Subject: Low-profile lifting AGV for our hire fleet

We hire mobile racks and the robots that move them to small warehouses, mostly for a season. We need a low-profile lifting AGV that drives under a loaded rack, raises it and carries it away. We would take 300 a year. Hirers' staff are untrained, so expect knocks, kicks and flat batteries.

Our racks are 1,000 mm square with a 50 mm square leg at each corner. Their flat steel underside is 370 mm above the floor, and the sides below it are open. Rack and goods weigh up to 200 kg, centred up to 900 mm above the floor. The legs must come at least 20 mm clear. Aisles are 1.2 m wide, so a carried rack must not swing when the vehicle changes direction, and the vehicle must turn within the rack's outline.

It should travel at 0.6 m/s, climb and park on 5% ramps, and start over 5 mm floor joints. Hitting a 10 mm edge at full speed must not bend anything. It must stop within 10 mm of its mark. We can't lay tracks or tape, but small code stickers are fine. One charge should last 8 hours at an average draw of 115 W.

It must use our 48 V, 20 A docks. Their two sprung pins have 10 mm heads, sit 33 mm above the floor and 68 mm apart, and project 40 mm. A flat vehicle must also take a hand-plugged charger.

The halls are dry, so IP20 will do. People walk among the vehicles, and ISO 3691-4 applies. Our depot hoist limits the vehicle to 150 kg. A damaged cover must come off on site with hand tools.

We can pay about 9,000 euros each. Please tell us early if something here drives the price.

---

**What the racks and floors demand**

1. **Loads.** My own target for the vehicle is 120 kg, but my sum by assembly is about 136 kg. I size on the heavier figure, 336 kg laden. Starting up a 5% ramp at 0.5 m/s² needs 336 × (0.5 + 0.49) = 333 N. The lift raises 200 kg plus about 21 kg of its own: 221 × 9.81 = 2.2 kN.

2. **Outline.** The body must turn inside a 1,000 mm rack. A square-cornered body of 842 × 652 mm would sweep 1,065 mm. I round the skin's corners to R100 and its ends to R900. The swept circle, including the safety edge, is then 928 mm.

**Keeping the rack still while the body turns**

3. **Turntable.** A rack that turned with the vehicle would sweep its 1,414 mm diagonal in a 1,200 mm aisle. So the rack sits on a 300 mm rubber pad on a geared turntable, which counter-rotates. A 200 kg rack 1 m square has about 33 kg m² of inertia. At 0.9 rad/s² that needs 30 N m, against 60 N m rated. The drive is a 200 W servo through 240:1. A four-point slewing ring carries thrust and tilt in 32 mm of height. The disc has no wiring, so it needs no slip ring.

**Lifting 2.2 kN inside 335 mm**

4. **Three screws.** A scissor with 350 mm arms, folded to 60 mm, needs 2.2 kN / tan 10° = 12 kN of push. Its cross shafts and pusher would also crowd the centre, where code cameras must look up and down. Three 20 × 5 ball screws share the plain weight, about 720 N each.

5. **One motor.** Three lift servos would need synchronising and would push up the price. One 200 W servo turns a 100-tooth ring, which drives three 50-tooth nut gears, 20:1 overall. The nuts turn and the screws rise with the frame. At 10 mm/s the motor runs at 2,400 rpm, below its 3,000.

6. **Holding and stopping.** Ball screws run back, so the motor brake holds the load. It needs 2,168 N × 5 mm / 2π / 20 = 0.09 N m and has 0.64. Three 20 mm guide shafts take side loads, and rubber rings end the 70 mm stroke.

**Keeping the driven tyres on the floor**

7. **Rockers, not springs.** At a friction of 0.3, sprung drive wheels would need 333 / 0.3 = 1.1 kN of spring force for a laden start. The empty vehicle weighs 1.33 kN, so only about 0.2 kN would be left on its casters. Instead each side has a rocker with a drive wheel and a rear caster. A pivoting beam carries the front casters. The chassis rests on three pivots, and the tyre load follows the payload.

8. **Axle position.** The rocker axle is 110 mm behind the drive wheels. The tyres carry about 260/370 × 215/325 = 46% of the weight, or 1.5 kN laden. At a friction of only 0.3 they pull about 440 N, since the pull itself takes a little load off them. That is above the 333 N needed. Moving the axle forward would load the tyres more but make the vehicle tip back sooner.

9. **Drive.** Each wheel has a 400 W servo and a 25:1 gearbox whose taper bearings carry the wheel. It is rated at 28 N m, so the pair gives 2 × 28 / 0.075 = 747 N. Each brake holds 0.64 × 25 = 16 N m, against 6 N m to park laden on the ramp.

10. **Hard edges.** The 10 mm edge at full speed sizes the running gear. I estimate 340 to 470 MPa at the axle's keeper slot. The axle is therefore 42CrMo4, bought quenched and tempered. The front beam is 20 mm S235 plate, with an estimated peak of 200 MPa against a yield of 225 at this thickness. Both estimates need testing.

**Staying under the hoist limit and the price**

11. **Plates.** Lift base and frame are 15 mm 6061 aluminium, and the disc is 12 mm. In steel of the same thickness these three would add about 28 kg and take the vehicle past 150 kg. Four M10 holes in the disc take hoisting eyes.

12. **Chassis and covers.** At 300 a year, large moulds and castings have few units to repay them. The chassis is laser-cut, tabbed and welded S235. The shell and rear cover are 1.5 mm steel, rolled from flat blanks, and dents can be beaten out.

**Working among people and finding the mark**

13. **Guarding.** A safety laser scanner looks forward through a slot. Pressure-sensing edges 14 mm thick surround the body. A speed monitor limits reverse to 0.08 m/s, because the edges are the tail's only safety-rated guard. A carried rack overhangs them by (1,000 − 842) / 2 = 79 mm and would strike first, so with the lift up the monitor also bars reversing, though not turns on the spot, and keeps a scanner field ahead of the rack when it creeps forward. There is a stop button on each side. One gap stays open: the edges don't reach a carried rack, and nothing safety-rated watches the turntable that could swing it. That drive needs a safe monitor before release, which isn't in the model yet.

14. **Position.** The scanner navigates without tape. One camera reads floor codes and another reads rack codes through the disc.

15. **Power.** A 48 V, 20 Ah LiFePO4 pack slides in at the rear. Dock contacts and a hand inlet feed it through a dual ideal diode, so neither is live to the touch.

16. **Leads.** Cables lie in a sheet tray on each side. They hang in free loops from tie posts to the rockers and the lift frame. Some pass close to cut edges at the trays' ends and the left bay wall. A chafed 48 V lead could start a fire, so rubber trim lines these edges. The covers' leads end in plugs.

**How the pieces are made**

- Chassis plates, brackets and trays: laser-cut, then folded and tapped where needed. Bends have an inside radius of one thickness.
- Lift plates and disc: laser-cut blanks, with seats finished on the mill.
- Housings, sleeves, posts and shafts: turned. Gears and pinions: hobbed.
- Dust caps: moulded in polypropylene with 1.5° draft. At 900 a year this is the one small mould.
- Fascia: cast acrylic, draped hot over a form and annealed, so it isn't held bent.
- Charging block: milled acetal.
- Bought: servos, gearboxes, wheels, casters, ball screws, bushings, slewing rings, battery, sensors and safety units.

**Assembly and service**

1. Weld and coat the chassis. Fit buffers, axle blocks and axle, then rockers, beam and casters.
2. Build the lift and turntable drive on a bench. Shim the four chassis pads and bolt the lift down.
3. Fit scanner, battery, trays and harness.
4. Slide the shell on from the front and the rear cover from behind. Plug them in.
5. Fit the deck, then the disc, window, cap and pad.

For service, ten deck screws and four seam screws free the shell, which unplugs and slides forward. The battery comes out rearward once the rear cover and two brackets are off.

**Check against the brief**

The model doesn't yet have the larger pack called for here or the turntable's safe monitor, and both hold up its release.

- Passing under the rack: met, 335 mm against 370.
- Legs clear: met on the level, to be measured at ramps. The pad rises to 405 mm, so 35 mm. As the drive wheels reach a 5% ramp, the rear legs keep 35 − 390 × 13 / 370 = 21 mm. A 60 mm stroke would leave them 11, hence the 70. That is only 1 mm to spare, so it must be measured under a loaded rack.
- Turning within the rack: met, 928 mm.
- Rack held still: to be tested. The drive has the torque and speed, but its timing against the wheels is unproven.
- Payload of 200 kg: to be proof-tested. The lift is rated at 3 kN against 2.2, and each caster at 150 kg against about 50. With the load centred at 900 mm, the mass on the three pivots is centred about 600 mm above the rocker axle. The front casters then lift at about 9.81 × 110 / 600 = 1.8 m/s², against 1.0 in a ramp start.
- Speed: met forward, 0.67 m/s. Reverse only creeps, and is barred with the lift up.
- 5% ramps: met. A laden start takes 333 N against about 440 at a friction of 0.3, and parking takes 6 N m a wheel against the brake's 16.
- 5 mm joints: to be tested, and missed on floors with a friction of 0.3. The front casters need about 650 N, and the tyres give roughly 830 N at a friction of 0.6, but only 440 N at 0.3. On floors that poor it sticks. Casters nearly twice the size would roll over, but they would swivel into the rear cover's corners and the bay walls. The drive wheels would still stick, since a 150 mm wheel needs a friction of tan 21° = 0.38 to climb 5 mm. Both would have to grow, in a new layout: does the buyer have such floors?
- 10 mm edge: to be tested. The beam has the least margin.
- Stopping within 10 mm: to be tested.
- 8 hours: missed as the pack ages. 960 Wh / 115 W = 8.3 h when new, but 8 h takes 920 / 960 = 96% of its capacity. A 25 Ah pack must replace it, good for 8 h down to 920 / 1,200 = 77% of its capacity, at about 3 kg more. The bay has no room for a bigger case, so a maker must first confirm one in the present size.
- Docks: met. The contacts are centred 33 mm above the floor and 68 mm apart. They lie 24 mm inside the safety edge, and the pins reach 40.
- Flat battery: met by the hand inlet. Brake release needs 24 V, so the charger goes in first, and there is no hand lowering. A flat vehicle under a raised rack stays there until it is charged: can the buyer live with that, or must the lift get a hand drive?
- Mass: to be weighed. The estimate is 136 + 3 = 139 kg with the larger pack, against 150.
- IP20: to be tested, because the underside is open round the wheels and casters. ISO 3691-4: to be assessed, once the turntable has its safe monitor.
- Covers off with hand tools: met. Ten deck screws come out, then four for the shell or six for the rear cover.
- Knocks and kicks: to be tested, on the acrylic fascia first.
- Price: not costed. The single lift motor and the cut-and-folded structure serve it. The safety scanner and speed monitor, and the turntable that keeps the rack still, probably drive it; they must be quoted first.

One other weak spot remains: finger room at the lift's gearbox and pinion is doubtful, and must be worked out for hand and key before release.

design.py (build123d, millimetres) builds the pieces and their assembly, and ends with product, the parts list, where each made piece names the folder of its shop programs. Its other words: bodies: what moves as one, the first standing still; joins: how the copies of a body hold; joints: a tree, each at 0 in the pose drawn; stops: copies that meet at the end of a range; couples: gears, screws, belts and cables; rolls: how it runs on the floor; cables: drawn only; order: each copy with the way it comes from, and how far; show: about six seconds of the product at work; along: threaded on before the wire is fixed; carries: the load of its use; yearly: how many are made in a year; spec: the ratings, loads, sizes and flows of such a product; drives: what moves each axis; tools: tool points with their payload. Part 1 of 5:

FILE: design.py
"""Low-profile lifting AGV: two driven wheels on rockers, a three-screw lift and a geared turntable.

+x is the rear, -y the left side with the display. The origin is on the floor under the turntable.
"""

from math import acos, asin, atan2, cos, degrees, hypot, pi, radians, sin, sqrt, tan

from build123d import *


# ---------------------------------------------------------------- body
BODY_L, BODY_W, END_R, CORNER_R = 814, 624, 900, 100
ROLL_FLAT = 4  # straight between the end's arc and the corner's
SKIN_T, SKIN_Z, SKIN_TOP = 1.5, 20, 325
EDGE_BREAK = 0.3  # on the cut edges that a hand meets: milled, or brushed on blanks too large to tumble
SEAM_X, SEAM_GAP = 260, 0.6  # the joint between the two rows of screws
SEAM_SCREWS = {"shell": (248, (183, 312)), "cover": (272, (130, 220, 312))}
DECK_T, DECK_OVERHANG, DECK_EDGE_R, DECK_HOLE_D = 5, 3, 3, 404
CREASES, CREASE_R, CREASE_DEPTH = (((215, 0), (388, 128)), ((206, 228), (247, 277))), 10, 1.2  # a V at each end of the deck and a stroke at each corner; routed, not pressed
RECESS_X, RECESS_Z, RECESS_SLANT, RECESS_R, RECESS_LAP = (-112, 230), (110, 295), 70, 20, 7  # the sunk field in each flank is a panel behind a window
SLOT_Z, SLOT_TOP, SLOT_END_X, SLOT_SLANT = 188, 225, -178, 14
FASCIA_T, FASCIA_OUT, FASCIA_END_X = 2, 3, -272
TAPE_T, TAPE_W, TAPE_Z = FASCIA_OUT - FASCIA_T, 19, (238, 313)
FASCIA_SCREW_X = -283
FASCIA_SLOT_L = 6.5  # the acrylic grows along its screws
BROW_END_X = -275  # a welded seam under the fascia
LIGHT_FROM, LIGHT_TO, LIGHT_Z, LIGHT_RISE, LIGHT_H, LIGHT_T, LIGHT_LEDS, LIGHT_LEAD = -450, -325, 251, 40, 12, 1, 10, 0.1  # on the fascia, not behind it
BUMPER_Z, BUMPER_TOP = 47, 81
EDGE_T, EDGE_R, EDGE_LEAD_X = 14, 6, -340  # the band senses pressure all the way round, and leads the deck by 11 everywhere
KICK_TOP, KICK_T = 32, 2
BEZEL_X, BEZEL_Z, BEZEL_L, BEZEL_H, BEZEL_T = -5, 212, 234, 128, 3
SCREEN_L, SCREEN_H = 144, 88
BUTTON_D, BUTTON_DX, BUTTON_DZ = 19, 93, 22
PANEL_WINDOW_L, PANEL_WINDOW_H, BEZEL_STUD_DX, BEZEL_STUD_DZ = 214, 100, 65, 57
SONAR_D, FRONT_SONAR_Y, FRONT_SONAR_Z, REAR_SONAR_Y, REAR_SONAR_Z = 18, (75, 222), 153, 203, 117
RECEIVER_Y, RECEIVER_Z = 29, 264
DOCK_Z, DOCK_SLOT_L, DOCK_SLOT_H, DOCK_EYE_Y, DOCK_EYE_D = 103, 50, 10, -38, 8
CHARGE_W, CHARGE_H, CHARGE_DEPTH, CHARGE_FACE_X = 178, 26, 30, 403
CHARGE_POCKET_W, CHARGE_POCKET_H, CHARGE_POCKET_DEPTH, CHARGE_POCKET_R, CHARGE_SCREW_Y, CHARGE_SCREW_SINK = 56, 20, 12, 6, 78, 5
CONTACT_L, CONTACT_H, CONTACT_T, CONTACT_Y, CONTACT_PITCH = 50, 16, 6, 34, 26
SPACER_D, SPACER_HOLE_D = 8, 8.1  # brass sleeves take the contact screws' force and current through the block
TERMINAL_W, TERMINAL_H, TERMINAL_DEPTH, TERMINAL_SLOT_W = 46, 18, 9, 8  # each pole's screw heads and lug lie in a chamber of their own
TERMINAL_COVER_W, TERMINAL_COVER_T, TERMINAL_SCREW_Y, TERMINAL_THREAD = 160, 8, 67, 10  # it shuts both chambers, and takes a hard docking to the base's edge
SERVICE_Y, SERVICE_Z, SERVICE_L, SERVICE_TOP, SERVICE_PITCH, SERVICE_WINDOW_L, SERVICE_WINDOW_H = 298, 260, 200, 292, 60, 184, 52  # key switch, inlet and main switch, sunk in the right side
RIGHT_STOP_X, RIGHT_STOP_Z, MUSHROOM_D, MUSHROOM_H = -225, 268, 32, 13  # on the skin, 10 proud of the deck, for a flat hand or a foot
SERVICE_FOOT, SERVICE_ARM_W, SERVICE_ARM_L, SERVICE_SCREW, SWITCH_L = 122, 28, 62, (86, 188), 40
ANTENNA_Z, ANTENNA_WINDOW_L, ANTENNA_WINDOW_H = 285, 90, 36  # behind the fascia
SILL_W, SLOT_FLOOR_T, LINER_T, LINER_LAP, SCANNER_GAP = 20, 1, 1, 9, 42
LINER_END, LINER_KNEE = (-173, 308), (-319, 44)
BRACKET_T, BRACKET_LEG, BRACKET_W, BRACKET_HOLE = 4, 24, 30, 15
FOOT_X, FRONT_FOOT_Y, REAR_FOOT_Y, HANGER_Y = (-150, 185), 45, 170, 85
HANGER_X, HANGER_SCREW_Z = (-82, 82), 311
HANGER_LEG, HANGER_HOLE, HANGER_HOLE_D = 32, 20, 8
CAGE_L, CAGE_H, CAGE_T, CAGE_TAB_L, CAGE_NUT_L, CAGE_NUT_H = 15, 4.5, 1, 26, 10, 3.2  # the deck's nuts float 1.5 each way, so that it is centred on the disc
POST_X, POST_W, POST_FOOT_HOLE, POST_FOOT_PITCH = 259, 42, 12.5, 20

# ---------------------------------------------------------------- chassis
PLATE_T, BASE_Z, BASE_INSET = 6, 27, 2.5
BASE_TOP = BASE_Z + PLATE_T
WEB_Y, BULKHEAD_X, WEB_TOP = 192, 212, 212  # inner faces
WEB_HALF = BULKHEAD_X + PLATE_T
TAB_L, TAB_H, TAB_PLAY, WEB_TAB_X, BULKHEAD_TAB_Y = 40, 5, 0.25, 185, 110
ARCH_W, ARCH_TOP, WEB_NOTCH_W, WEB_NOTCH_Z = 96, 138, 130, 194
WINDOW_Z, WINDOW_W, WINDOW_H, WINDOW_R, TRIM_T, TRIM_LIP = 112, 56, 96, 15, 1.5, 5
WEB_WINDOWS, BULKHEAD_WINDOWS = ((-130, WINDOW_Z, 110, WINDOW_H), (163, 142, WINDOW_W, 64)), [(y, WINDOW_Z, WINDOW_W, WINDOW_H) for y in (-95, 0, 95)]  # middle, width and height
WHEEL_NOTCH_X, WHEEL_NOTCH_Y, GEARBOX_NOTCH_X, GEARBOX_NOTCH_Y, CASTER_HOLE_D, FLOOR_VIEW_D = (-78, 160), 200, (-45, 45), 158, 120, 90
HATCH_AT, HATCH_L, HATCH_W = (-117, 20), 110, 150  # the lift's motor comes out downward through the hatch
CHARGE_NOTCH_X = CHARGE_FACE_X - CHARGE_DEPTH - TERMINAL_COVER_T - 1
PAD_L, PAD_T, PAD_SCREW, PAD_DOWEL, PAD_DOWEL_DEPTH, PAD_SLOT_L, LIFT_BOLT_HOLE_D = 56, 12, 25, 45, 8, 10, 12
SHIM_L, SHIM_W, SHIM_T = 35, 30, 1  # each shim is chosen so that the lift base lies on all four pads untwisted
KEEL_Y, KEEL_NOSE_X, KEEL_NOTCH_Z, KEEL_HOOK_L, KEEL_HOOK_PLAY, LUG_TOP, LUG_HOLE_D = 42, -392, 47, 14, 0.5, 112, 20.2
BAY_Y, BAY_L, BAY_T, BAY_FLANGE, BAY_SCREW_Y, BAY_SCREW_PITCH = 143, 147, 4, 29, 162, 94
BAY_X = WEB_HALF + BAY_L / 2
DUCT_L, DUCT_T, DUCT_W, DUCT_Z, DUCT_BACK, DUCT_LIP, DUCT_SCREW_Z, DUCT_SCREW_X = 260, 1.5, 44, 165, 28, 12, 186, (-100, 0, 100)
DUCT_TRIM_W, DUCT_TRIM_T, BAY_TRIM_FOOT = 36, 1, 20  # rubber under the leads at the trays' ends, and on the left bay wall's rear edge

# ---------------------------------------------------------------- running gear
WHEEL_D, WHEEL_W, WHEEL_Y, TREAD_T = 150, 50, 260, 12
WHEEL_Z = WHEEL_D / 2
ROCKER_Y, ARM_T, BEAM_T = 224, 12, 20
# The axle lies a third of the way from the driven wheels to the rear casters, so the tyres carry half the weight, empty or laden.
# With 200 kg centred 935 above the floor the front casters stay down to 1.8 m/s2 of acceleration, against 1.0 in a start up a 5% slope;
# past that the nose buffers catch the body, and the rear casters are the tipping line.
PIVOT_X, PIVOT_Z, BEAM_Z = 110, 56, 80
AXLE_BLOCK_L, AXLE_BLOCK_Z, AXLE_SCREW_X, AXLE_SCREW_Z, AXLE_SCREW_HOLE_D, AXLE_HOLE_D = 92, (-17, 35), 36, (-7, 25), 8, 22  # the blocks float 1 each way until the axle is in
PIN_D, PIN_PLAY, BUSH_D, BUSH_L, BUSH_FLANGE_D, BUSH_FLANGE_T, END_FLOAT = 20, 0.04, 24, 16, 28, 2, 0.5
BOSS_D, BOSS_COLLAR_D, BOSS_L = 36, 42, 47
PIVOT_HALF = BOSS_L / 2 + BUSH_FLANGE_T + END_FLOAT
AXLE_L, BEAM_PIN_L, BEAM_PIN_END = 2 * (ROCKER_Y + PIVOT_HALF), 80, 44
KEEPER_L, KEEPER_H, KEEPER_PITCH, KEEPER_RISE, KEEPER_BITE, KEEPER_SLOT_W = 50, 22, 28, 19, 4, 6.4
CASTER_X, REAR_CASTER_X, CASTER_H, CASTER_PLATE, CASTER_PITCH, CASTER_PAD_T, CASTER_WHEEL_D, CASTER_TRAIL = 280, 305, 90, 82, 64, 10, 60, 20
ARM_SEAT_Z = CASTER_H + CASTER_PAD_T
BUFFER_D, BUFFER_H, NOSE_BUFFER_X, TAIL_BUFFER_X, BEAM_BUFFER_Y = 20, 15, -92, 228, 110
NOSE_Z, TAIL_Z, BEAM_EDGE_Z, ROCKER_EYE_D, ROCKER_BELLY = 59, 57, 53.5, 104, 28
BEAM_TOP, NECK_H, NECK_R, BELLY_R, TOE_H = 118, 42, 8, 50, 10  # root and necks bear a caster that meets a 10 mm sill at full speed, laden
REDUCER_D, REDUCER_FLANGE_D, REDUCER_FLANGE_T, REDUCER_PCD, REDUCER_BACK, REDUCER_NOSE = 70, 98, 8, 84, 55, 50
HUB_D, HUB_PILOT_D, HUB_PCD, HUB_WEB_T = 56, 25, 42, 8

SERVO_SQUARE, SERVO_PILOT_D, SERVO_PCD, SERVO_FLANGE_T, SHAFT_D = 60, 50, 70, 8, 14
STATOR_400_L, STATOR_200_L, BRAKE_L, ENCODER_L, PLUG_H = 72, 57, 30, 23, 13
LIFT_REDUCER_L, TURN_REDUCER_L, SHAFT_SHOULDER, KEY_W, KEY_L = 65, 92, 7, 5, 22  # key to DIN 6885
DRIVE_RATIO, LIFT_RATIO, TURN_RATIO = 25, 8, 40
CLAMP_X, CLAMP_SEAT, CLAMP_Z = 11.5, 4.5, 12  # the screw of each gearbox's clamping hub

# ---------------------------------------------------------------- lift and turntable
STROKE, LEAD = 70, 5
LIFT_Z, LIFT_T, FRAME_Z, FRAME_D = 213, 15, 273, 394
LIFT_TOP, FRAME_TOP = LIFT_Z + LIFT_T, FRAME_Z + LIFT_T
MODULE, BACKLASH, PINION_TEETH, NUT_TEETH, LIFT_TEETH, TURN_TEETH = 2, 0.15, 20, 50, 100, 120
SCREW_R, LIFT_MOTOR_R, TURN_MOTOR_R = (MODULE * (a + b) / 2 for a, b in ((LIFT_TEETH, NUT_TEETH), (LIFT_TEETH, PINION_TEETH), (TURN_TEETH, PINION_TEETH)))
SCREW_ANGLE, GUIDE_R, STOP_R, STOP_ANGLE, LIFT_MOTOR_ANGLE, TURN_MOTOR_ANGLE, ZERO_R, ZERO_ANGLE = 84, 165, 172, 20, 162, 39, 140, 280
RING_H, RING_INNER_H, RING_TEETH_Z, RING_TEETH_H = 32, 24, 4, 18
LIFT_RING, TURN_RING = (112, 134, 156, 188), (150, 172, 196, 228)  # bore, bolt circle, raceway and rim diameters
DISC_PCD, DOWEL_D, DOWEL_L, DOWEL_PLAY, DOWEL_SLOT_L, MOTOR_CBORE_DEPTH = 214, 6, 20, 0.02, 7.5, 6
DOWEL_PRESS_D, DOWEL_SLIP_D, DOWEL_DEPTH, DOWEL_VENT_D = DOWEL_D - DOWEL_PLAY, DOWEL_D + DOWEL_PLAY, 12, 3
PINION_HUB_D, PINION_HUB_L, PINION_FACE, KEYWAY_TOP = 28, 11, 20, 9.3
PINION_L = PINION_HUB_L + PINION_FACE
SCREW_D, SCREW_L, SCREW_END_D = 20, 145, 14
NUT_D, NUT_L, NUT_FLANGE_D, NUT_FLANGE_T, NUT_FLATS, NUT_PCD, NUT_HOLES = 36, 51, 58, 10, 44, 47, (-45, 0, 45, 135, 180, 225)  # ball nut SFU2005
NUT_GEAR_FACE, SLEEVE_TOP, SLEEVE_STEP_D, SLEEVE_STEP, SLEEVE_END = 16, 20, 52, 3, -17
BEARING_BORE, BEARING_D, BEARING_W = 45, 68, 12  # bearing 6909
SHAFT_GROOVE_D, SHAFT_GROOVE_W, BORE_GROOVE_D, BORE_GROOVE_W = 42.5, 2, 71, 2.65  # circlips DIN 471 and DIN 472
HOUSING_D, HOUSING_SPIGOT, HOUSING_FLANGE_D, HOUSING_FLANGE_T, HOUSING_DEPTH, HOUSING_BORE, HOUSING_PCD = 76, 6, 100, 8, 22, 62, 88
CAP_PCD, CAP_D, CAP_L, CAP_WALL, CAP_FLANGE_T, CAP_DRAFT = 69, 32, 69, 2.5, 3, 1.5
GUIDE_D, GUIDE_END_D, GUIDE_END_L = 20, 16, 14
BUSHING_D, BUSHING_L, BUSHING_FLANGE_D, BUSHING_FLANGE_T, BUSHING_PCD = 32, 80, 54, 8, 43  # ball bushing LMF20L
STOP_RING_T, STOP_DISC_D, STOP_PILOT_L = 4, 36, 1.5  # rings of 70 Shore A cushion both ends of the stroke
STOP_POST_L = FRAME_Z - LIFT_TOP - STOP_RING_T
GUIDE_FOOT_Z = LIFT_TOP + BUSHING_FLANGE_T - BUSHING_L - STROKE - STOP_RING_T
GUIDE_L = FRAME_Z - GUIDE_FOOT_Z
SENSOR_D, SENSOR_L, SENSOR_GAP = 12, 50, 1.5  # inductive sensors M12 x 1
LIMIT_X, LIMIT_W, LIMIT_FOOT, LIMIT_SCREW, LIMIT_SCREW_Y = 130, 42, 30, 20, 13
LIMIT_Z = (GUIDE_FOOT_Z - PLATE_T / 2, GUIDE_FOOT_Z - PLATE_T / 2 + STROKE)
TURN_WINDOW_L, TURN_WINDOW_W, TURN_WINDOW_OUT = 88, 70, 9
FRAME_HOLES, LIFT_CABLE_HOLES = ((155, 162, 52), (160, 301, 44), (50, 90, 30), (44, 225, 20)), ((140, 280, 36), (44, 225, 20))  # radius, angle, diameter
SKIRT_T, SKIRT_Z, SKIRT_H, SKIRT_GAP, SKIRT_PLAY = 1, 255, 62, 0.3, 0.2
CAMERA_L, CAMERA_H, CAMERA_PITCH = 40, 20, 52

# ---------------------------------------------------------------- turntable top
DISC_D, DISC_T, DISC_EDGE, FIXTURE_R = 400, 12, 1, (163, 185)
DISC_Z = FRAME_TOP + RING_H
DISC_TOP = DISC_Z + DISC_T
MAT_D, MAT_T, CENTRE_D, CENTRE_T, EYE_D = 300, 3, 100, 2.5, 18
CENTRE_PCD = 76  # the cap's screws
PANE_D, PANE_T, PANE_PLAY, PANE_SEAT = 40, 2, 1, 2.5

# ---------------------------------------------------------------- electrics
BATTERY_X, BATTERY_L, BATTERY_W, BATTERY_H, RETAINER_Y, RETAINER_H, RETAINER_HOLE_Z = 362, 140, 280, 185, 115, 60, 48
RETAINER_FOOT, RETAINER_FOOT_HOLE = 29, 20
TRAY_T, TRAY_X, TRAY_SCREW = 4, 200, (208, 104)
TRAY_TOP = LIFT_TOP + TRAY_T
POWER_TRAY_L, POWER_TRAY_W, CONTROL_TRAY_W, CONTROL_TRAY_INSET = 162, 440, 490, 30
EAR_T, EAR_L = 4, 14
# boxes: length between the ears, width, height; then x, y and turn of each copy
DRIVER, DRIVERS_AT = (110, 34, 62), [(290, y, 0) for y in (-192, -132, 132, 192)]
CONTACTOR, CONTACTORS_AT = (44, 44, 54), [(252, y, 0) for y in (-68, 0, 68)]
FUSE, FUSE_AT = (50, 26, 24), [(333, 55, 90)]
SMALL_FUSE, CONTROL_FUSE_AT, CHARGE_FUSE_AT = (30, 14, 20), [(299, 72, 90)], [(299, 8, 90)]
DIODE, DIODE_AT = (48, 20, 26), [(299, -64, 90)]
BUS_BLOCK, BUS_BLOCK_AT = (64, 44, 26), [(333, -52, 90)]
CONTROLLER, CONTROLLER_AT = (150, 116, 48), [(-296, 0, 90)]
SAFETY_RELAY, SAFETY_RELAY_AT = (90, 44, 50), [(-284, 141, 0)]
SPEED_MONITOR, SPEED_MONITOR_AT = (70, 24, 36), [(-312, -122, 0)]
BRAKE_RELAY, BRAKE_RELAY_AT = (56, 22, 26), [(-224, 25, 90)]
CONVERTER, CONVERTER_AT = (96, 62, 34), [(-284, 195, 0)]
BOARD_L, BOARD_W, BOARD_T, BOARD_HOLE_INSET, BOARD_AT, STANDOFF_L = 110, 72, 1.6, 5, (-274, -176), 12
BOARD_PLUG_X, BOARD_PLUG_Y = (-37.6, -24.2, -10.8, 10.8, 24.2, 37.6), 28
GROMMET_D, GROMMETS = 38, [(-246, -97), (-246, 97)]
COUPLER_Z, COUPLER_L, COUPLER_W, COUPLER_T, COUPLER_PLUG_L, COUPLER_DEPTH, COUPLER_SCREWS = 195, 48, 36, 16, 40, 12, ((20, 0), (38, 0))  # the rear cover's two plugs
# posts that grip each lead where its free loop begins: height, then x and y of each copy
TIE_POST_D, TIE_STUD_L = 10, 6
WHEEL_TIE, WHEEL_TIES_AT = 50, [(x, side * y) for side in (-1, 1) for x, y in ((129, 144), (52, 105), (-80, 110))]
TALL_TIE, TALL_TIES_AT = 90, [(198, -5)]
HUNG_TIE, HUNG_TIES_AT = 35, [(196, -20), (-178, -15), (-78, -105)]
MOTOR_PLUG_Z, ENCODER_PLUG_Z, DRIVER_PLUG_Y, SUPPLY_PLUG_X, LOGIC_PLUG_X, SOCKET_Y, SOCKET_PITCH = 46, 22, -5, 38, -38, -48, 16
LIDAR_X, LIDAR_Z, LIDAR_L, LIDAR_BODY_H, LIDAR_HOOD_D, LIDAR_H, LIDAR_HOLE_D, LIDAR_PLUG_Y = -363, 138, 80, 46, 62, 86, 66, 12
LIDAR_SELECT_X = 22
LIDAR_SCREW_Y, LIDAR_SCREW_Z, LIDAR_FOOT, LIDAR_FOOT_HOLE, LIDAR_HEAD, LIDAR_HEAD_HOLE = 22, (148, 172), 36, 22, 28, 18
SPEAKER_AT, SPEAKER_L, SPEAKER_PITCH, SPEAKER_HOLE_D = (-342, -100), 66, 54, 56

# ---------------------------------------------------------------- fasteners
PITCH = {3: 0.5, 4: 0.7, 5: 0.8, 6: 1, 8: 1.25, 10: 1.5, 12: 1.75}
CLEAR = {3: 3.4, 4: 4.5, 5: 5.5, 6: 6.6, 8: 9, 10: 11}
TAP_DRILL = {3: 2.5, 4: 3.3, 5: 4.2, 6: 5, 8: 6.8, 10: 8.5}
CAP_HEAD = {3: (5.5, 2.5), 4: (7, 3), 5: (8.5, 4), 6: (10, 5), 8: (13, 6), 10: (16, 8)}  # head and key
CBORE = {4: 8, 5: 10, 8: 15}
CSK = 2.24  # head of ISO 10642 over its size
UP, DOWN = (Align.CENTER, Align.CENTER, Align.MIN), (Align.CENTER, Align.CENTER, Align.MAX)
FLIP = Rot(180, 0, 0)


# ================================================================ patterns
def polar(r, angle):
    return (r * cos(radians(angle)), r * sin(radians(angle)))


def bolt_circle(d, count, start=0, centre=(0, 0)):
    return [(centre[0] + x, centre[1] + y) for x, y in (polar(d / 2, start + 360 * k / count) for k in range(count))]


def corners(dx, dy, centre=(0, 0)):
    return [(centre[0] + i * dx, centre[1] + j * dy) for i in (-1, 1) for j in (-1, 1)]


def ear_holes(box, places):
    return [p for x, y, turn in places for p in bolt_circle(box[0] + EAR_L, 2, turn, (x, y))]


# The skin in plan: a station is the way along it from the middle of the left side, rearward.
END_ANGLE = asin((BODY_W / 2 - CORNER_R) / hypot(END_R - CORNER_R, ROLL_FLAT)) - atan2(ROLL_FLAT, END_R - CORNER_R)
SIDE_HALF = BODY_L / 2 - END_R * (1 - cos(END_ANGLE)) - ROLL_FLAT * sin(END_ANGLE) - CORNER_R * cos(END_ANGLE)
CORNER_ARC, END_ARC = CORNER_R * (pi / 2 - END_ANGLE), END_R * END_ANGLE
QUARTER = SIDE_HALF + CORNER_ARC + ROLL_FLAT + END_ARC
SKIN_RUNS = [(2 * SIDE_HALF, 0), (CORNER_ARC, CORNER_R), (ROLL_FLAT, 0), (2 * END_ARC, END_R), (ROLL_FLAT, 0), (CORNER_ARC, CORNER_R)]


def skin_runs():
    """Each straight and arc of the skin, twice round: first station, length, radius, start point and heading."""
    s, point, heading = -SIDE_HALF - 4 * QUARTER, Vector(-SIDE_HALF, -BODY_W / 2), 0
    for length, radius in SKIN_RUNS * 4:
        yield s, length, radius, point, heading
        s, (point, heading) = s + length, advance(point, heading, length, radius)


def advance(point, heading, length, radius):
    turn = length / radius if radius else 0
    chord = 2 * radius * sin(turn / 2) if radius else length
    return point + Vector(cos(heading + turn / 2), sin(heading + turn / 2)) * chord, heading + turn


def on_skin(s, z=0, out=0):
    """A plane on the skin: x along it, y up, z outward."""
    first, _, radius, point, heading = next(run for run in skin_runs() if s <= run[0] + run[1])
    point, heading = advance(point, heading, s - first, radius)
    normal = Vector(sin(heading), -cos(heading))
    return Plane(point + normal * out + Vector(0, 0, z), (cos(heading), sin(heading), 0), normal)


def rear(y):
    return QUARTER + END_R * asin(y / END_R)


def front(y):
    return -rear(y)


def right(x):
    return -2 * QUARTER - x


def inside(s, half_width):
    """How far in from the skin a flat face of that width seats."""
    radius = next(run[2] for run in skin_runs() if s <= run[0] + run[1])
    return -SKIN_T - (half_width**2 / (2 * radius) if radius else 0)


def xy(plane):
    return (plane.origin.X, plane.origin.Y)


SHELL_SPAN = (right(SEAM_X - SEAM_GAP / 2), SEAM_X - SEAM_GAP / 2)
COVER_SPAN = (SEAM_X + SEAM_GAP / 2, 2 * QUARTER - SEAM_X - SEAM_GAP / 2)
FASCIA_SPAN, BROW_SPAN = ((right(x), x) for x in (FASCIA_END_X, BROW_END_X))
FASCIA_SCREWS = [FASCIA_SCREW_X, right(FASCIA_SCREW_X)]
REAR_KICK_SPAN = (COVER_SPAN[0], rear(-CHARGE_W / 2 - 1))
FRONT_SONARS = [front(side * y) for y in FRONT_SONAR_Y for side in (-1, 1)]
REAR_SONARS, RECEIVERS = ([rear(-y), rear(y)] for y in (REAR_SONAR_Y, RECEIVER_Y))
# The feet only stand on the base, the front two under the keel's hooks: the shell slides off forward, the rear cover rearward.
FEET = [*FOOT_X, *map(right, FOOT_X), front(-FRONT_FOOT_Y), front(FRONT_FOOT_Y), rear(-REAR_FOOT_Y), rear(REAR_FOOT_Y)]
CHARGE_BRACKETS = [rear(-CHARGE_SCREW_Y), rear(CHARGE_SCREW_Y)]
SIDE_HANGERS = [*HANGER_X, *map(right, HANGER_X)]  # screwed on over the side panels; those at the ends are welded
HANGERS = [*SIDE_HANGERS, front(-HANGER_Y), front(HANGER_Y), rear(-HANGER_Y), rear(HANGER_Y)]
HANGER_SCREWS = [on_skin(s, HANGER_SCREW_Z) for s in SIDE_HANGERS]
POSTS = [POST_X, right(POST_X)]
POST_HOLES = [xy(on_skin(s + d, 0, -SKIN_T - POST_FOOT_HOLE)) for s in POSTS for d in (-POST_FOOT_PITCH / 2, POST_FOOT_PITCH / 2)]
DECK_NUTS = [on_skin(s, SKIN_TOP - BRACKET_T, inside(s, BRACKET_W / 2) - SKIN_T * (s in SIDE_HANGERS) - HANGER_HOLE) for s in HANGERS + POSTS]
DECK_HOLES = [xy(p) for p in DECK_NUTS]
DECK_CREASES = [[(i * x, j * y) for x, y in line] for line in CREASES for i in (-1, 1) for j in (-1, 1)]
SEAM_HOLES = {part: [on_skin(s, z) for s in (x, right(x)) for z in heights] for part, (x, heights) in SEAM_SCREWS.items()}
BEZEL_STUDS = corners(BEZEL_STUD_DX, BEZEL_STUD_DZ)
BEZEL_BUTTONS = [(-BUTTON_DX, BUTTON_DZ), (BUTTON_DX, BUTTON_DZ), (BUTTON_DX, -BUTTON_DZ)]
CENTRE_HOLES = bolt_circle(CENTRE_PCD, 3, 90)
CASTERS = [(x, side * ROCKER_Y) for x in (REAR_CASTER_X, -CASTER_X) for side in (-1, 1)]
CASTER_HOLES = corners(CASTER_PITCH / 2, CASTER_PITCH / 2)
BEAM_X = (BEAM_T - ARM_T) / 2 - CASTER_X  # its middle; the boss's collar lies against its front face
BUFFERS = [(x, side * ROCKER_Y) for side in (-1, 1) for x in (NOSE_BUFFER_X, TAIL_BUFFER_X)] + [(BEAM_X, side * BEAM_BUFFER_Y) for side in (-1, 1)]
KEEPER_HOLES = [(-KEEPER_PITCH / 2, KEEPER_RISE), (KEEPER_PITCH / 2, KEEPER_RISE)]
AXLE_BLOCK_HOLES = [(side * AXLE_SCREW_X, z) for side in (-1, 1) for z in AXLE_SCREW_Z]
REDUCER_HOLES, HUB_HOLES, SERVO_HOLES = bolt_circle(REDUCER_PCD, 8, 22.5), bolt_circle(HUB_PCD, 8), bolt_circle(SERVO_PCD, 4, 45)
SCREWS, GUIDES, STOPS = bolt_circle(2 * SCREW_R, 3, SCREW_ANGLE), bolt_circle(2 * GUIDE_R, 3), bolt_circle(2 * STOP_R, 3, STOP_ANGLE)
LIFT_MOTOR, TURN_MOTOR, ZERO = polar(LIFT_MOTOR_R, LIFT_MOTOR_ANGLE), polar(TURN_MOTOR_R, TURN_MOTOR_ANGLE), polar(ZERO_R, ZERO_ANGLE)
LIFT_MOTOR_HOLES, TURN_MOTOR_HOLES = bolt_circle(SERVO_PCD, 4, LIFT_MOTOR_ANGLE + 45, LIFT_MOTOR), bolt_circle(SERVO_PCD, 4, TURN_MOTOR_ANGLE + 45, TURN_MOTOR)
LIFT_RING_HOLES, TURN_RING_HOLES, DISC_HOLES = (bolt_circle(d, 8, 22.5) for d in (LIFT_RING[1], TURN_RING[1], DISC_PCD))
LIFT_RING_DOWELS, TURN_RING_DOWELS, DISC_DOWELS = (bolt_circle(d, 2, 90) for d in (LIFT_RING[1], TURN_RING[1], DISC_PCD))
HOUSING_HOLES = [p for centre in SCREWS for p in bolt_circle(HOUSING_PCD, 4, 45, centre)]
BUSHING_HOLES = [p for centre in GUIDES for p in bolt_circle(BUSHING_PCD, 4, 45, centre)]
NUT_SCREWS, CAP_HOLES, CAMERA_HOLES = [polar(NUT_PCD / 2, a) for a in NUT_HOLES], bolt_circle(CAP_PCD, 2), bolt_circle(CAMERA_PITCH, 2)
LIFT_BOLTS = corners(BULKHEAD_X - PAD_SCREW, WEB_Y - PAD_SCREW)
LIFT_DOWELS = corners(BULKHEAD_X - PAD_DOWEL, WEB_Y - PAD_DOWEL)[1:3]
LIFT_DOWEL_ANGLE = degrees(atan2(LIFT_DOWELS[1][1], LIFT_DOWELS[1][0]))
LIMIT_HOLES = [(LIMIT_X - LIMIT_SCREW, side * LIMIT_SCREW_Y) for side in (-1, 1)]
SKIRT_ANGLES = [30 + 60 * k for k in range(6)]
FIXTURE_HOLES = [(0, side * r) for r in FIXTURE_R for side in (-1, 1)]
TRAY_HOLES, BAY_HOLES = corners(*TRAY_SCREW), corners(BAY_SCREW_PITCH / 2, BAY_SCREW_Y, (BAY_X, 0))
SERVICE_HOLES, SERVICE_X = [(side * SERVICE_SCREW[0], SERVICE_SCREW[1]) for side in (-1, 1)], [k * SERVICE_PITCH for k in (-1, 0, 1)]
POWER_EARS = (ear_holes(DRIVER, DRIVERS_AT) + ear_holes(CONTACTOR, CONTACTORS_AT) + ear_holes(FUSE, FUSE_AT) + ear_holes(SMALL_FUSE, CONTROL_FUSE_AT + CHARGE_FUSE_AT)
              + ear_holes(DIODE, DIODE_AT) + ear_holes(BUS_BLOCK, BUS_BLOCK_AT))
CONTROL_EARS = (ear_holes(CONTROLLER, CONTROLLER_AT) + ear_holes(SAFETY_RELAY, SAFETY_RELAY_AT) + ear_holes(CONVERTER, CONVERTER_AT)
                + ear_holes(SPEED_MONITOR, SPEED_MONITOR_AT) + ear_holes(BRAKE_RELAY, BRAKE_RELAY_AT))
BOARD_HOLES = corners(BOARD_L / 2 - BOARD_HOLE_INSET, BOARD_W / 2 - BOARD_HOLE_INSET) + bolt_circle(BOARD_W - 2 * BOARD_HOLE_INSET, 2, 90)
STANDOFFS = [(BOARD_AT[0] + x, BOARD_AT[1] + y) for x, y in BOARD_HOLES]
LIDAR_BACK = LIDAR_X + LIDAR_L / 2
LIDAR_HOLES = [(side * LIDAR_SCREW_Y, z) for z in LIDAR_SCREW_Z for side in (-1, 1)]
LIDAR_FOOT_HOLES = [(LIDAR_BACK + BRACKET_T - LIDAR_FOOT_HOLE, side * LIDAR_SCREW_Y) for side in (-1, 1)]
LIDAR_HEAD_HOLES = [(LIDAR_BACK + LIDAR_HEAD_HOLE, side * LIDAR_SCREW_Y) for side in (-1, 1)]
SPEAKER_HOLES = corners(SPEAKER_PITCH / 2, SPEAKER_PITCH / 2, SPEAKER_AT)
RETAINER_HOLES = [(BATTERY_X + RETAINER_FOOT_HOLE, side * RETAINER_Y) for side in (-1, 1)]
CHARGE_HOLES = [xy(on_skin(s, 0, inside(s, BRACKET_W / 2) - BRACKET_HOLE)) for s in CHARGE_BRACKETS]
CONTACT_HOLES = [(side * CONTACT_Y + d, 0) for side in (-1, 1) for d in (-CONTACT_PITCH / 2, CONTACT_PITCH / 2)]
TERMINAL_SLOTS, TERMINAL_SCREWS = [CONTACT_HOLES[0][0], CONTACT_HOLES[-1][0]], bolt_circle(2 * TERMINAL_SCREW_Y, 2)

# Folded pieces: the corners of one face, with the metal on the left of the way.
BRACKET_FOLD = [(0, BRACKET_LEG), (0, 0), (BRACKET_LEG, 0)]
HANGER_FOLD = [(0, BRACKET_LEG), (0, 0), (HANGER_LEG, 0)]
POST_FOLD = [(HANGER_LEG, SKIN_TOP - BASE_TOP), (0, SKIN_TOP - BASE_TOP), (0, 0), (BRACKET_LEG - 2, 0)]
BAY_FOLD = [(BAY_FLANGE, LIFT_TOP - BASE_TOP), (0, LIFT_TOP - BASE_TOP), (0, 0)]
DUCT_FOLD = [(0, DUCT_BACK), (0, 0), (DUCT_W, 0), (DUCT_W, DUCT_LIP)]
RETAINER_FOLD = [(0, RETAINER_H), (0, 0), (RETAINER_FOOT, 0)]
LIDAR_FOLD = [(BRACKET_T - LIDAR_HEAD, LIFT_TOP - BASE_TOP - BRACKET_T), (0, LIFT_TOP - BASE_TOP - BRACKET_T), (0, 0), (LIDAR_FOOT, 0)]
LIMIT_FOLD = [(0, LIFT_Z - LIMIT_Z[0] + SENSOR_D), (0, 0), (LIMIT_FOOT, 0)]
SERVICE_FOLD = [(0, SERVICE_TOP - LIFT_TOP), (0, 0), (SERVICE_FOOT, 0)]

# Turned pieces: radius and height from the lower end up, with a lead-in at each end.
LEAD_IN = 0.5
BOSS_STEP = ARM_T / 2


def stepped(*steps):
    """Steps (diameter, from, to) of an outside, chamfered at both ends."""
    points = [(d / 2, z) for d, z0, z1 in steps for z in (z0, z1)]
    (r0, z0), (r1, z1) = points[0], points[-1]
    return [(r0 - LEAD_IN, z0), (r0, z0 + LEAD_IN), *points[1:-1], (r1, z1 - LEAD_IN), (r1 - LEAD_IN, z1)]


def bored(*steps):
    """Steps (diameter, from, to) of a bore, chamfered at both mouths."""
    points = [(d / 2, z) for d, z0, z1 in steps for z in (z0, z1)]
    (r0, z0), (r1, z1) = points[0], points[-1]
    return [(r0 + LEAD_IN, z0), (r0, z0 + LEAD_IN), *points[1:-1], (r1, z1 - LEAD_IN), (r1 + LEAD_IN, z1)]


BOSS_OUTSIDE = stepped((BOSS_COLLAR_D, -BOSS_L / 2, -BOSS_STEP), (BOSS_D, -BOSS_STEP, BOSS_L / 2))
BOSS_BORE = bored((BUSH_D, -BOSS_L / 2, BOSS_L / 2))
AXLE_OUTSIDE = stepped((PIN_D - PIN_PLAY, -AXLE_L / 2, AXLE_L / 2))
BEAM_PIN_OUTSIDE = stepped((PIN_D - PIN_PLAY, BEAM_PIN_END - BEAM_PIN_L, BEAM_PIN_END))
AXLE_SLOT_Z, BEAM_PIN_SLOT_Z = WEB_Y - ARM_T - PLATE_T / 2, PIVOT_HALF + 1.5 * PLATE_T
GUIDE_OUTSIDE = stepped((GUIDE_D, -GUIDE_L, 0), (GUIDE_END_D - 0.02, 0, GUIDE_END_L))
STOP_POST_OUTSIDE = stepped((BUSHING_D, 0, STOP_POST_L), (GUIDE_D, STOP_POST_L, STOP_POST_L + STOP_PILOT_L))
HOUSING_OUTSIDE = stepped((HOUSING_D, -HOUSING_DEPTH, -HOUSING_FLANGE_T), (HOUSING_FLANGE_D, -HOUSING_FLANGE_T, 0), (HOUSING_D - 0.04, 0, HOUSING_SPIGOT))
HOUSING_INSIDE = bored((HOUSING_BORE, -HOUSING_DEPTH, -BEARING_W), (BEARING_D, -BEARING_W, HOUSING_SPIGOT))
SLEEVE_OUTSIDE = stepped((BEARING_BORE + 0.01, SLEEVE_END, 0), (SLEEVE_STEP_D, 0, SLEEVE_STEP), (NUT_FLANGE_D, SLEEVE_STEP, SLEEVE_TOP))
SLEEVE_BORE = bored((NUT_D, SLEEVE_END, SLEEVE_TOP))
NUT_GEAR_BORE = bored((NUT_D, 0, NUT_GEAR_FACE))
PINION_BORE = bored((SHAFT_D, 0, PINION_L))
END_THREAD, SLEEVE_THREAD, CAP_THREAD, SKIRT_THREAD, STOP_POST_THREAD = 20, 11, 6, 9, 22  # depths of blind threads


# ================================================================ sketches and features that several pieces share
def skin_edges(s0, s1, out=0):
    breaks = [s0, *(run[0] for run in skin_runs() if s0 + 0.01 < run[0] < s1 - 0.01), s1]
    return [edge_through(*(on_skin(s, 0, out).origin for s in (a, (a + b) / 2, b))) for a, b in zip(breaks, breaks[1:])]


def edge_through(a, b, c):
    return Edge.make_line(a, c) if (b - (a + c) / 2).length < 1e-6 else Edge.make_three_point_arc(a, b, c)


def fold_edges(points, t):
    """A folded face through these corners, with an inside radius of one thickness."""
    points = [Vector(*p) for p in points]
    edges, start = [], points[0]
    for a, b, c in zip(points, points[1:], points[2:]):
        u, v = (b - a).normalized(), (c - b).normalized()
        radius, half = 2 * t if u.cross(v).Z > 0 else t, acos(u.dot(v)) / 2
        reach = radius * tan(half)
        edges += [Edge.make_line(start, b - u * reach), Edge.make_three_point_arc(b - u * reach, b + (v - u).normalized() * radius * (1 / cos(half) - 1), b + v * reach)]
        start = b + v * reach
    return edges + [Edge.make_line(start, points[-1])]


def skirt_edges():
    r = FRAME_D / 2 + SKIRT_PLAY + SKIRT_T
    return [edge_through(*(Vector(*polar(r, a)) for a in (SKIRT_GAP / 2, 180, 360 - SKIRT_GAP / 2)))]


def strip(edges, t, z=0):
    """The section of a sheet of thickness t that lies on the left of these edges."""
    other = [edge_through(*(e @ u + Vector(0, 0, t).cross(e % u) for u in (0, 0.5, 1))) for e in edges]
    ends = [Edge.make_line(edges[0] @ 0, other[0] @ 0), Edge.make_line(edges[-1] @ 1, other[-1] @ 1)]
    return level(Face(Wire(edges + other + ends)), z)


def level(face, z):
    return (face if face.normal_at().Z > 0 else -face).moved(Pos(0, 0, z))


def plan(out, z=0):
    return level(Face(Wire(skin_edges(-SIDE_HALF, 4 * QUARTER - SIDE_HALF, out))), z)


def outline(points):
    return level(Face(Wire.make_polygon([Vector(*p) for p in points])), 0)


def section(outside, bore=None):
    """Half the section of a turned piece."""
    inner = bore or [(0, outside[0][1]), (0, outside[-1][1])]
    return Face(Wire.make_polygon([(r, 0, z) for r, z in outside + inner[::-1]]))


def gear_outline(teeth, z=0):
    """Involute teeth at 20 degrees, the first one on +x."""
    pitch_r, pressure = MODULE * teeth / 2, radians(20)
    base_r, root_r, tip_r = pitch_r * cos(pressure), pitch_r - 1.25 * MODULE, pitch_r + MODULE

    def half_tooth(r):
        roll = acos(base_r / max(r, base_r))
        return degrees((pi * MODULE / 2 - BACKLASH) / (2 * pitch_r) + tan(pressure) - pressure - tan(roll) + roll)

    form_r = max(base_r, root_r + 0.4 * MODULE)
    flank = [(r, half_tooth(r)) for r in (form_r + (tip_r - form_r) * k / 4 for k in range(5))]
    gap = 180 / teeth - flank[0][1]
    root = [(root_r, flank[0][1] + 0.75 * gap), (root_r + 0.25 * (form_r - root_r), flank[0][1] + 0.25 * gap), flank[0]]
    edges = []
    for k in range(teeth):
        def at(points, side, tooth=k):
            return [Vector(*polar(r, 360 * tooth / teeth + side * a)) for r, a in points]
        edges += [edge_through(*at(root, -1)), Edge.make_spline(at(flank, -1)), Edge.make_line(at(flank, -1)[-1], at(flank, 1)[-1]),
                  Edge.make_spline(at(flank[::-1], 1)), edge_through(*at(root[::-1], 1)), Edge.make_line(at(root, 1)[0], at(root, -1, k + 1)[0])]
    return level(Face(Wire(edges)), z)


def holes(d, points):
    """Round holes in the sketch at hand."""
    with Locations(*points):
        Circle(d / 2, mode=Mode.SUBTRACT)


def rod(d, z0, z1, points=((0, 0),), mode=Mode.ADD):
    with Locations(*[(x, y, min(z0, z1)) for x, y in points]):
        Cylinder(d / 2, abs(z1 - z0), align=UP, mode=mode)


def drilled(d, z0, z1, points=((0, 0),)):
    rod(d, z0, z1, points, Mode.SUBTRACT)


def block(length, width, z0, z1, points=((0, 0),), mode=Mode.ADD):
    with Locations(*[(x, y, min(z0, z1)) for x, y in points]):
        Box(length, width, abs(z1 - z0), align=UP, mode=mode)


def pierce(d, planes, reach=5):
    """Holes square to a wall."""
    with Locations(*planes):
        Cylinder(d / 2, 2 * reach, mode=Mode.SUBTRACT)


def blind_thread(size, depth, planes):
    """Threads into the faces whose outward normals are these planes', with the tap drill's room under them."""
    r, floor = TAP_DRILL[size] / 2, -depth - 2 * PITCH[size]
    tool = Solid.revolve(section([(0.01, floor - r * tan(radians(31))), (r, floor), (r, -depth), (size / 2, -depth), (size / 2, 0)]), 360, Axis.Z)
    add([tool.moved(Location(p)) for p in planes], mode=Mode.SUBTRACT)


def countersunk(size, z, points):
    with Locations(*[(x, y, z) for x, y in points]):
        CounterSinkHole(CLEAR[size] / 2, CSK * size / 2, counter_sink_angle=90)


def lead_ins(d, planes):
    """Chamfers the mouths of bores in the faces whose outward normals are these planes'."""
    with Locations(*planes):
        Cone(d / 2 - LEAD_IN, d / 2 + LEAD_IN, 2 * LEAD_IN, align=DOWN, mode=Mode.SUBTRACT)


def break_edges(cover):
    """Chamfers both sides of a rolled cover's cut edges."""
    cuts = [face for face in cover.faces() if face.area < 0.75 * SKIN_T * sum(e.length for e in face.edges())]
    rims = [e for face in cover.faces() if face not in cuts for e in face.edges()]
    chamfer([e for face in cuts for e in face.edges() if e in rims], EDGE_BREAK)


def break_outline(plate):
    """Chamfers both sides of a flat plate's outline."""
    chamfer([e for face in plate.faces().filter_by(Axis.Z) for e in face.outer_wire().edges()], EDGE_BREAK)


def spigot(d, z0, z1):
    """A pilot from z0, with a lead-in at z1."""
    nose = z1 - LEAD_IN if z1 > z0 else z1 + LEAD_IN
    revolve(section([(d / 2, z0), (d / 2, nose), (d / 2 - LEAD_IN, z1)]), Axis.Z)


def dowel_stops(points, t, depth=DOWEL_DEPTH):
    """A pressed dowel stops on the floor of its hole; the vent under it takes a punch."""
    drilled(DOWEL_PRESS_D, t - depth, t, points)
    drilled(DOWEL_VENT_D, 0, t, points)
    lead_ins(DOWEL_PRESS_D, [top(t, *p) for p in points])


def top(z, x=0, y=0):
    return Plane((x, y, z), (1, 0, 0), (0, 0, 1))


def bottom(z, x=0, y=0):
    return Plane((x, y, z), (1, 0, 0), (0, 0, -1))


def upright(along, across):
    """On a folded piece's first face, the one at x = 0."""
    return Plane((0, along, across), (0, 1, 0), (-1, 0, 0))


def flange(along, across, y=0):
    """On a folded piece's flange."""
    return Plane((along, y, across), (1, 0, 0), (0, 1 if y else -1, 0))


def skin_cutter(stations, heights):
    """Cuts square through the skin, between the two heights that each station has."""
    frames = [Wire.make_polygon([on_skin(s, z, out).origin for z, out in ((z0, -5), (z0, 8), (z1, 8), (z1, -5))]) for s, (z0, z1) in zip(stations, heights)]
    return Solid.make_loft(frames, ruled=True)


def light_cutter():
    steps = [k / 8 for k in range(9)]
    return skin_cutter([LIGHT_FROM + u * (LIGHT_TO - LIGHT_FROM) for u in steps], [(LIGHT_Z + u * LIGHT_RISE - LIGHT_H / 2, LIGHT_Z + u * LIGHT_RISE + LIGHT_H / 2) for u in steps])


def on_light(u, side=1, out=0):
    s = LIGHT_FROM + u * (LIGHT_TO - LIGHT_FROM)
    return on_skin(s if side > 0 else right(s), LIGHT_Z + u * LIGHT_RISE, out)


# ================================================================ covers
FRONT_EDGE_LEAD, REAR_EDGE_LEAD = right(EDGE_LEAD_X), 2 * QUARTER + EDGE_LEAD_X

LINER_L, LINER_H = hypot(LINER_END[0] - LINER_KNEE[0], LINER_END[1] - LINER_KNEE[1]), SLOT_TOP - SLOT_Z + SKIN_T - 0.2
SLOT_BACK = [(LINER_KNEE[0] + LINER_LAP, SCANNER_GAP), (LINER_END[0] + LINER_LAP, BODY_W / 2), (-BODY_L, BODY_W / 2)]


def recess(lap=0, z1=RECESS_Z[1]):
    """The sunk field of a flank in x and z, which leans as the slot's end does; with a lap, the panel behind it."""
    slope = RECESS_SLANT / (RECESS_Z[1] - RECESS_Z[0])
    x0, x1, z0 = RECESS_X[0] - lap * hypot(1, slope), RECESS_X[1] + lap * hypot(1, slope), RECESS_Z[0] - lap
    field = outline([(x - slope * (z - RECESS_Z[0]), z) for x, z in ((x0, z0), (x1, z0), (x1, z1), (x0, z1))])
    return field.fillet_2d(RECESS_R, field.vertices())


def make_shell(deburred=True):
    with BuildPart() as shell:
        extrude(strip(skin_edges(*SHELL_SPAN), SKIN_T, SKIN_Z), SKIN_TOP - SKIN_Z)
        with BuildSketch(Plane.XZ):  # the scanner's slot, and the window of each flank
            Polygon((-BODY_L, SLOT_Z), (SLOT_END_X, SLOT_Z), (SLOT_END_X - SLOT_SLANT, SLOT_TOP), (BROW_END_X, SLOT_TOP), (BROW_END_X, SKIN_TOP), (-BODY_L, SKIN_TOP), align=None)
            add(recess())
        extrude(amount=BODY_W, both=True, mode=Mode.SUBTRACT)
        if deburred:
            break_edges(shell)
        pierce(BUTTON_D + 0.4, [on_skin(right(RIGHT_STOP_X), RIGHT_STOP_Z)])
        pierce(SONAR_D + 0.4, [on_skin(s, FRONT_SONAR_Z) for s in FRONT_SONARS])
        pierce(CLEAR[4], SEAM_HOLES["shell"] + HANGER_SCREWS)
        pierce(8, [on_skin(FRONT_EDGE_LEAD, (BUMPER_Z + BUMPER_TOP) / 2)])  # lead
    return shell.part


def side_panel(middle, window, studs, deburred):
    with BuildPart() as panel:
        with BuildSketch():
            add(recess(RECESS_LAP, SKIN_TOP))
            with Locations(middle):
                RectangleRounded(*window, 6, mode=Mode.SUBTRACT)
        extrude(amount=SKIN_T)
        if deburred:
            chamfer(panel.edges().filter_by(Plane.XY), EDGE_BREAK)
        drilled(CLEAR[4] + 0.5, 0, SKIN_T, [(x, HANGER_SCREW_Z) for x in HANGER_X])
        if studs:
            drilled(CLEAR[4], 0, SKIN_T, corners(BEZEL_STUD_DX, BEZEL_STUD_DZ, middle))
    return panel.part


def make_left_panel(deburred=True):
    return side_panel((BEZEL_X, BEZEL_Z), (PANEL_WINDOW_L, PANEL_WINDOW_H), True, deburred)


def make_right_panel(deburred=True):
    return side_panel((0, SERVICE_Z), (SERVICE_WINDOW_L, SERVICE_WINDOW_H), False, deburred)


def make_brow(deburred=True):
    with BuildPart() as brow:
        extrude(strip(skin_edges(*BROW_SPAN), SKIN_T, SLOT_TOP), SKIN_TOP - SLOT_TOP)
        with BuildSketch(on_skin(front(0), ANTENNA_Z)):
            RectangleRounded(ANTENNA_WINDOW_L, ANTENNA_WINDOW_H, 6)
        extrude(amount=5, both=True, mode=Mode.SUBTRACT)
        if deburred:
            break_edges(brow)
        pierce(8, [on_light(LIGHT_LEAD, side) for side in (-1, 1)])  # leads
        pierce(CLEAR[4], [on_skin(s, z) for s in FASCIA_SCREWS for z in TAPE_Z])
    return brow.part


def make_rear_cover(deburred=True):
    with BuildPart() as cover:
        extrude(strip(skin_edges(*COVER_SPAN), SKIN_T, SKIN_Z), SKIN_TOP - SKIN_Z)
        extrude(strip(skin_edges(rear(-CHARGE_W / 2 - 1), rear(CHARGE_W / 2 + 1), SKIN_T), 3 * SKIN_T), BUMPER_Z, mode=Mode.SUBTRACT)  # round the charging block
        with BuildSketch(on_skin(rear(0), DOCK_Z)):
            SlotOverall(DOCK_SLOT_L, DOCK_SLOT_H)
            with Locations((DOCK_EYE_Y, 0)):
                Circle(DOCK_EYE_D / 2)
        extrude(amount=10, both=True, mode=Mode.SUBTRACT)
        if deburred:
            break_edges(cover)
        pierce(SONAR_D + 0.4, [on_skin(s, REAR_SONAR_Z) for s in REAR_SONARS])
        pierce(SENSOR_D + 0.4, [on_skin(s, RECEIVER_Z) for s in RECEIVERS])
        pierce(CLEAR[4], [on_skin(s, z) for s in (SEAM_SCREWS["cover"][0], 2 * QUARTER - SEAM_SCREWS["cover"][0]) for z in SEAM_SCREWS["cover"][1]])
        pierce(8, [on_skin(REAR_EDGE_LEAD, (BUMPER_Z + BUMPER_TOP) / 2)])  # lead
    return cover.part


def make_deck(deburred=True):
    with BuildPart() as deck:
        extrude(plan(DECK_OVERHANG), DECK_T)
        fillet(deck.edges().group_by(Axis.Z)[-1], DECK_EDGE_R)
        drilled(DECK_HOLE_D, 0, DECK_T)
        if deburred:
            chamfer(deck.edges().group_by(Axis.Z)[0] + deck.faces().sort_by(Axis.Z)[-1].inner_wires()[0].edges(), EDGE_BREAK)
        for start, end in DECK_CREASES:
            way = Vector(end) - Vector(start)
            with BuildSketch(Plane((*start, DECK_T - CREASE_DEPTH + CREASE_R), way)) as flute:
                with Locations((way.length / 2, 0)):
                    SlotCenterToCenter(way.length, 2 * CREASE_R)
                split(bisect_by=Plane.XZ)
            revolve(flute.sketch, Axis((*start, DECK_T - CREASE_DEPTH + CREASE_R), way), mode=Mode.SUBTRACT)
        countersunk(4, DECK_T, DECK_HOLES)
    return deck.part


def make_fascia():
    """Cast acrylic, drape-formed hot and annealed: this is its free shape, and neither tape nor screws bend it."""
    with BuildPart() as fascia:
        extrude(strip(skin_edges(*FASCIA_SPAN, FASCIA_OUT), FASCIA_T, SLOT_TOP), SKIN_TOP - SLOT_TOP)
        pierce(5, [on_light(LIGHT_LEAD, side) for side in (-1, 1)])  # leads
        with BuildSketch(*[on_skin(s, z) for s in FASCIA_SCREWS for z in TAPE_Z]):
            SlotOverall(FASCIA_SLOT_L, CLEAR[4])
        extrude(amount=5, both=True, mode=Mode.SUBTRACT)
    return fascia.part


def make_slot_sill():
    with BuildPart() as sill:
        extrude(strip(skin_edges(right(LINER_END[0] + 10), LINER_END[0] + 10, -SKIN_T), SILL_W), SKIN_T)
        drilled(LIDAR_HOLE_D, 0, SKIN_T, [(LIDAR_X, 0)])
    return sill.part


def make_slot_floor():
    """One half: the scanner stands between the two."""
    with BuildPart() as floor:
        with BuildSketch():
            add(plan(-SKIN_T - 4))
            add(outline([(-BODY_L, SCANNER_GAP), *SLOT_BACK]), mode=Mode.INTERSECT)
        extrude(amount=SLOT_FLOOR_T)
    return floor.part


def make_slot_liner():
    with BuildPart() as liner:
        with BuildSketch():
            Rectangle(LINER_L, LINER_H, align=Align.MIN)
            with Locations((LINER_L, 0)):
                Rectangle(SILL_W + 8, SKIN_T + 0.5, align=(Align.MAX, Align.MIN), mode=Mode.SUBTRACT)  # clear of the sill
        extrude(amount=LINER_T)
    return liner.part


def make_slot_roof():
    half = [(LIDAR_BACK - 2, SCANNER_GAP), *SLOT_BACK]  # open to the rear round the scanner's bracket
    with BuildPart() as roof:
        with BuildSketch():
            add(plan(-SKIN_T))
            add(outline(half + [(x, -y) for x, y in half[::-1]]), mode=Mode.INTERSECT)
        extrude(amount=SKIN_T)
    return roof.part


def make_shell_bracket():
    with BuildPart() as bracket:
        extrude(strip(fold_edges(BRACKET_FOLD, BRACKET_T), BRACKET_T), BRACKET_W / 2, both=True)
        pierce(4, [flange(BRACKET_HOLE, 0)])
    return bracket.part


HANGER_THREAD = [upright(SKIN_TOP - HANGER_SCREW_Z, 0)]


def make_deck_bracket():
    with BuildPart() as bracket:
        extrude(strip(fold_edges(HANGER_FOLD, BRACKET_T), BRACKET_T), BRACKET_W / 2, both=True)
        pierce(HANGER_HOLE_D, [flange(HANGER_HOLE, 0)])
        pierce(4, HANGER_THREAD)
    return bracket.part


def make_nut_cage():
    with BuildPart() as cage:
        block(CAGE_L, CAGE_L, -CAGE_H, 0)
        block(CAGE_TAB_L, CAGE_NUT_L, -CAGE_T, 0)
        block(CAGE_L - 2 * CAGE_T, CAGE_L - 2 * CAGE_T, CAGE_T - CAGE_H, 0, mode=Mode.SUBTRACT)
        drilled(HANGER_HOLE_D, -CAGE_H, 0)
    return cage.part


def make_cage_nut():
    with BuildPart() as nut:
        block(CAGE_NUT_L, CAGE_NUT_L, -CAGE_NUT_H, 0)
        drilled(4, -CAGE_NUT_H, 0)
    return nut.part


def make_shell_post(side=1):
    with BuildPart() as post:
        extrude(strip(fold_edges(POST_FOLD, BRACKET_T), BRACKET_T), POST_W / 2, both=True)
        pierce(4, post_screws(side) + POST_FLANGE_SCREWS, BRACKET_T)
        pierce(HANGER_HOLE_D, [flange(HANGER_HOLE, 0, SKIN_TOP - BASE_TOP)])
    return post.part


def post_screws(side):
    return [upright(z - BASE_TOP, side * (x - POST_X)) for x, heights in SEAM_SCREWS.values() for z in heights]


POST_FLANGE_SCREWS = [flange(POST_FOOT_HOLE, -POST_FOOT_PITCH / 2), flange(POST_FOOT_HOLE, POST_FOOT_PITCH / 2)]


def make_left_post():
    return make_shell_post(1)


def make_right_post():
    return make_shell_post(-1)


def band(span, t, height, round_over=0):
    with BuildPart() as part:
        extrude(strip(skin_edges(*span, t), t), height / 2, both=True)
        if round_over:
            middles = [e @ 0.5 for e in skin_edges(*span, t)]
            fillet([e for e in part.edges() if any(hypot((e @ 0.5).X - m.X, (e @ 0.5).Y - m.Y) < 0.01 for m in middles)], round_over)
    return part.part


def make_foam_tape():
    with BuildPart() as tape:
        add(band(BROW_SPAN, TAPE_T, TAPE_W))
        pierce(CLEAR[4], [on_skin(s) for s in FASCIA_SCREWS])
    return tape.part


def make_kick_band():
    return band(SHELL_SPAN, KICK_T, KICK_TOP - SKIN_Z)


def make_rear_kick_band():
    return band(REAR_KICK_SPAN, KICK_T, KICK_TOP - SKIN_Z)


def make_front_safety_edge():
    """Round the front and along both flanks, to the seam."""
    return band(SHELL_SPAN, EDGE_T, BUMPER_TOP - BUMPER_Z, EDGE_R)


def make_rear_safety_edge():
    return band(COVER_SPAN, EDGE_T, BUMPER_TOP - BUMPER_Z, EDGE_R)
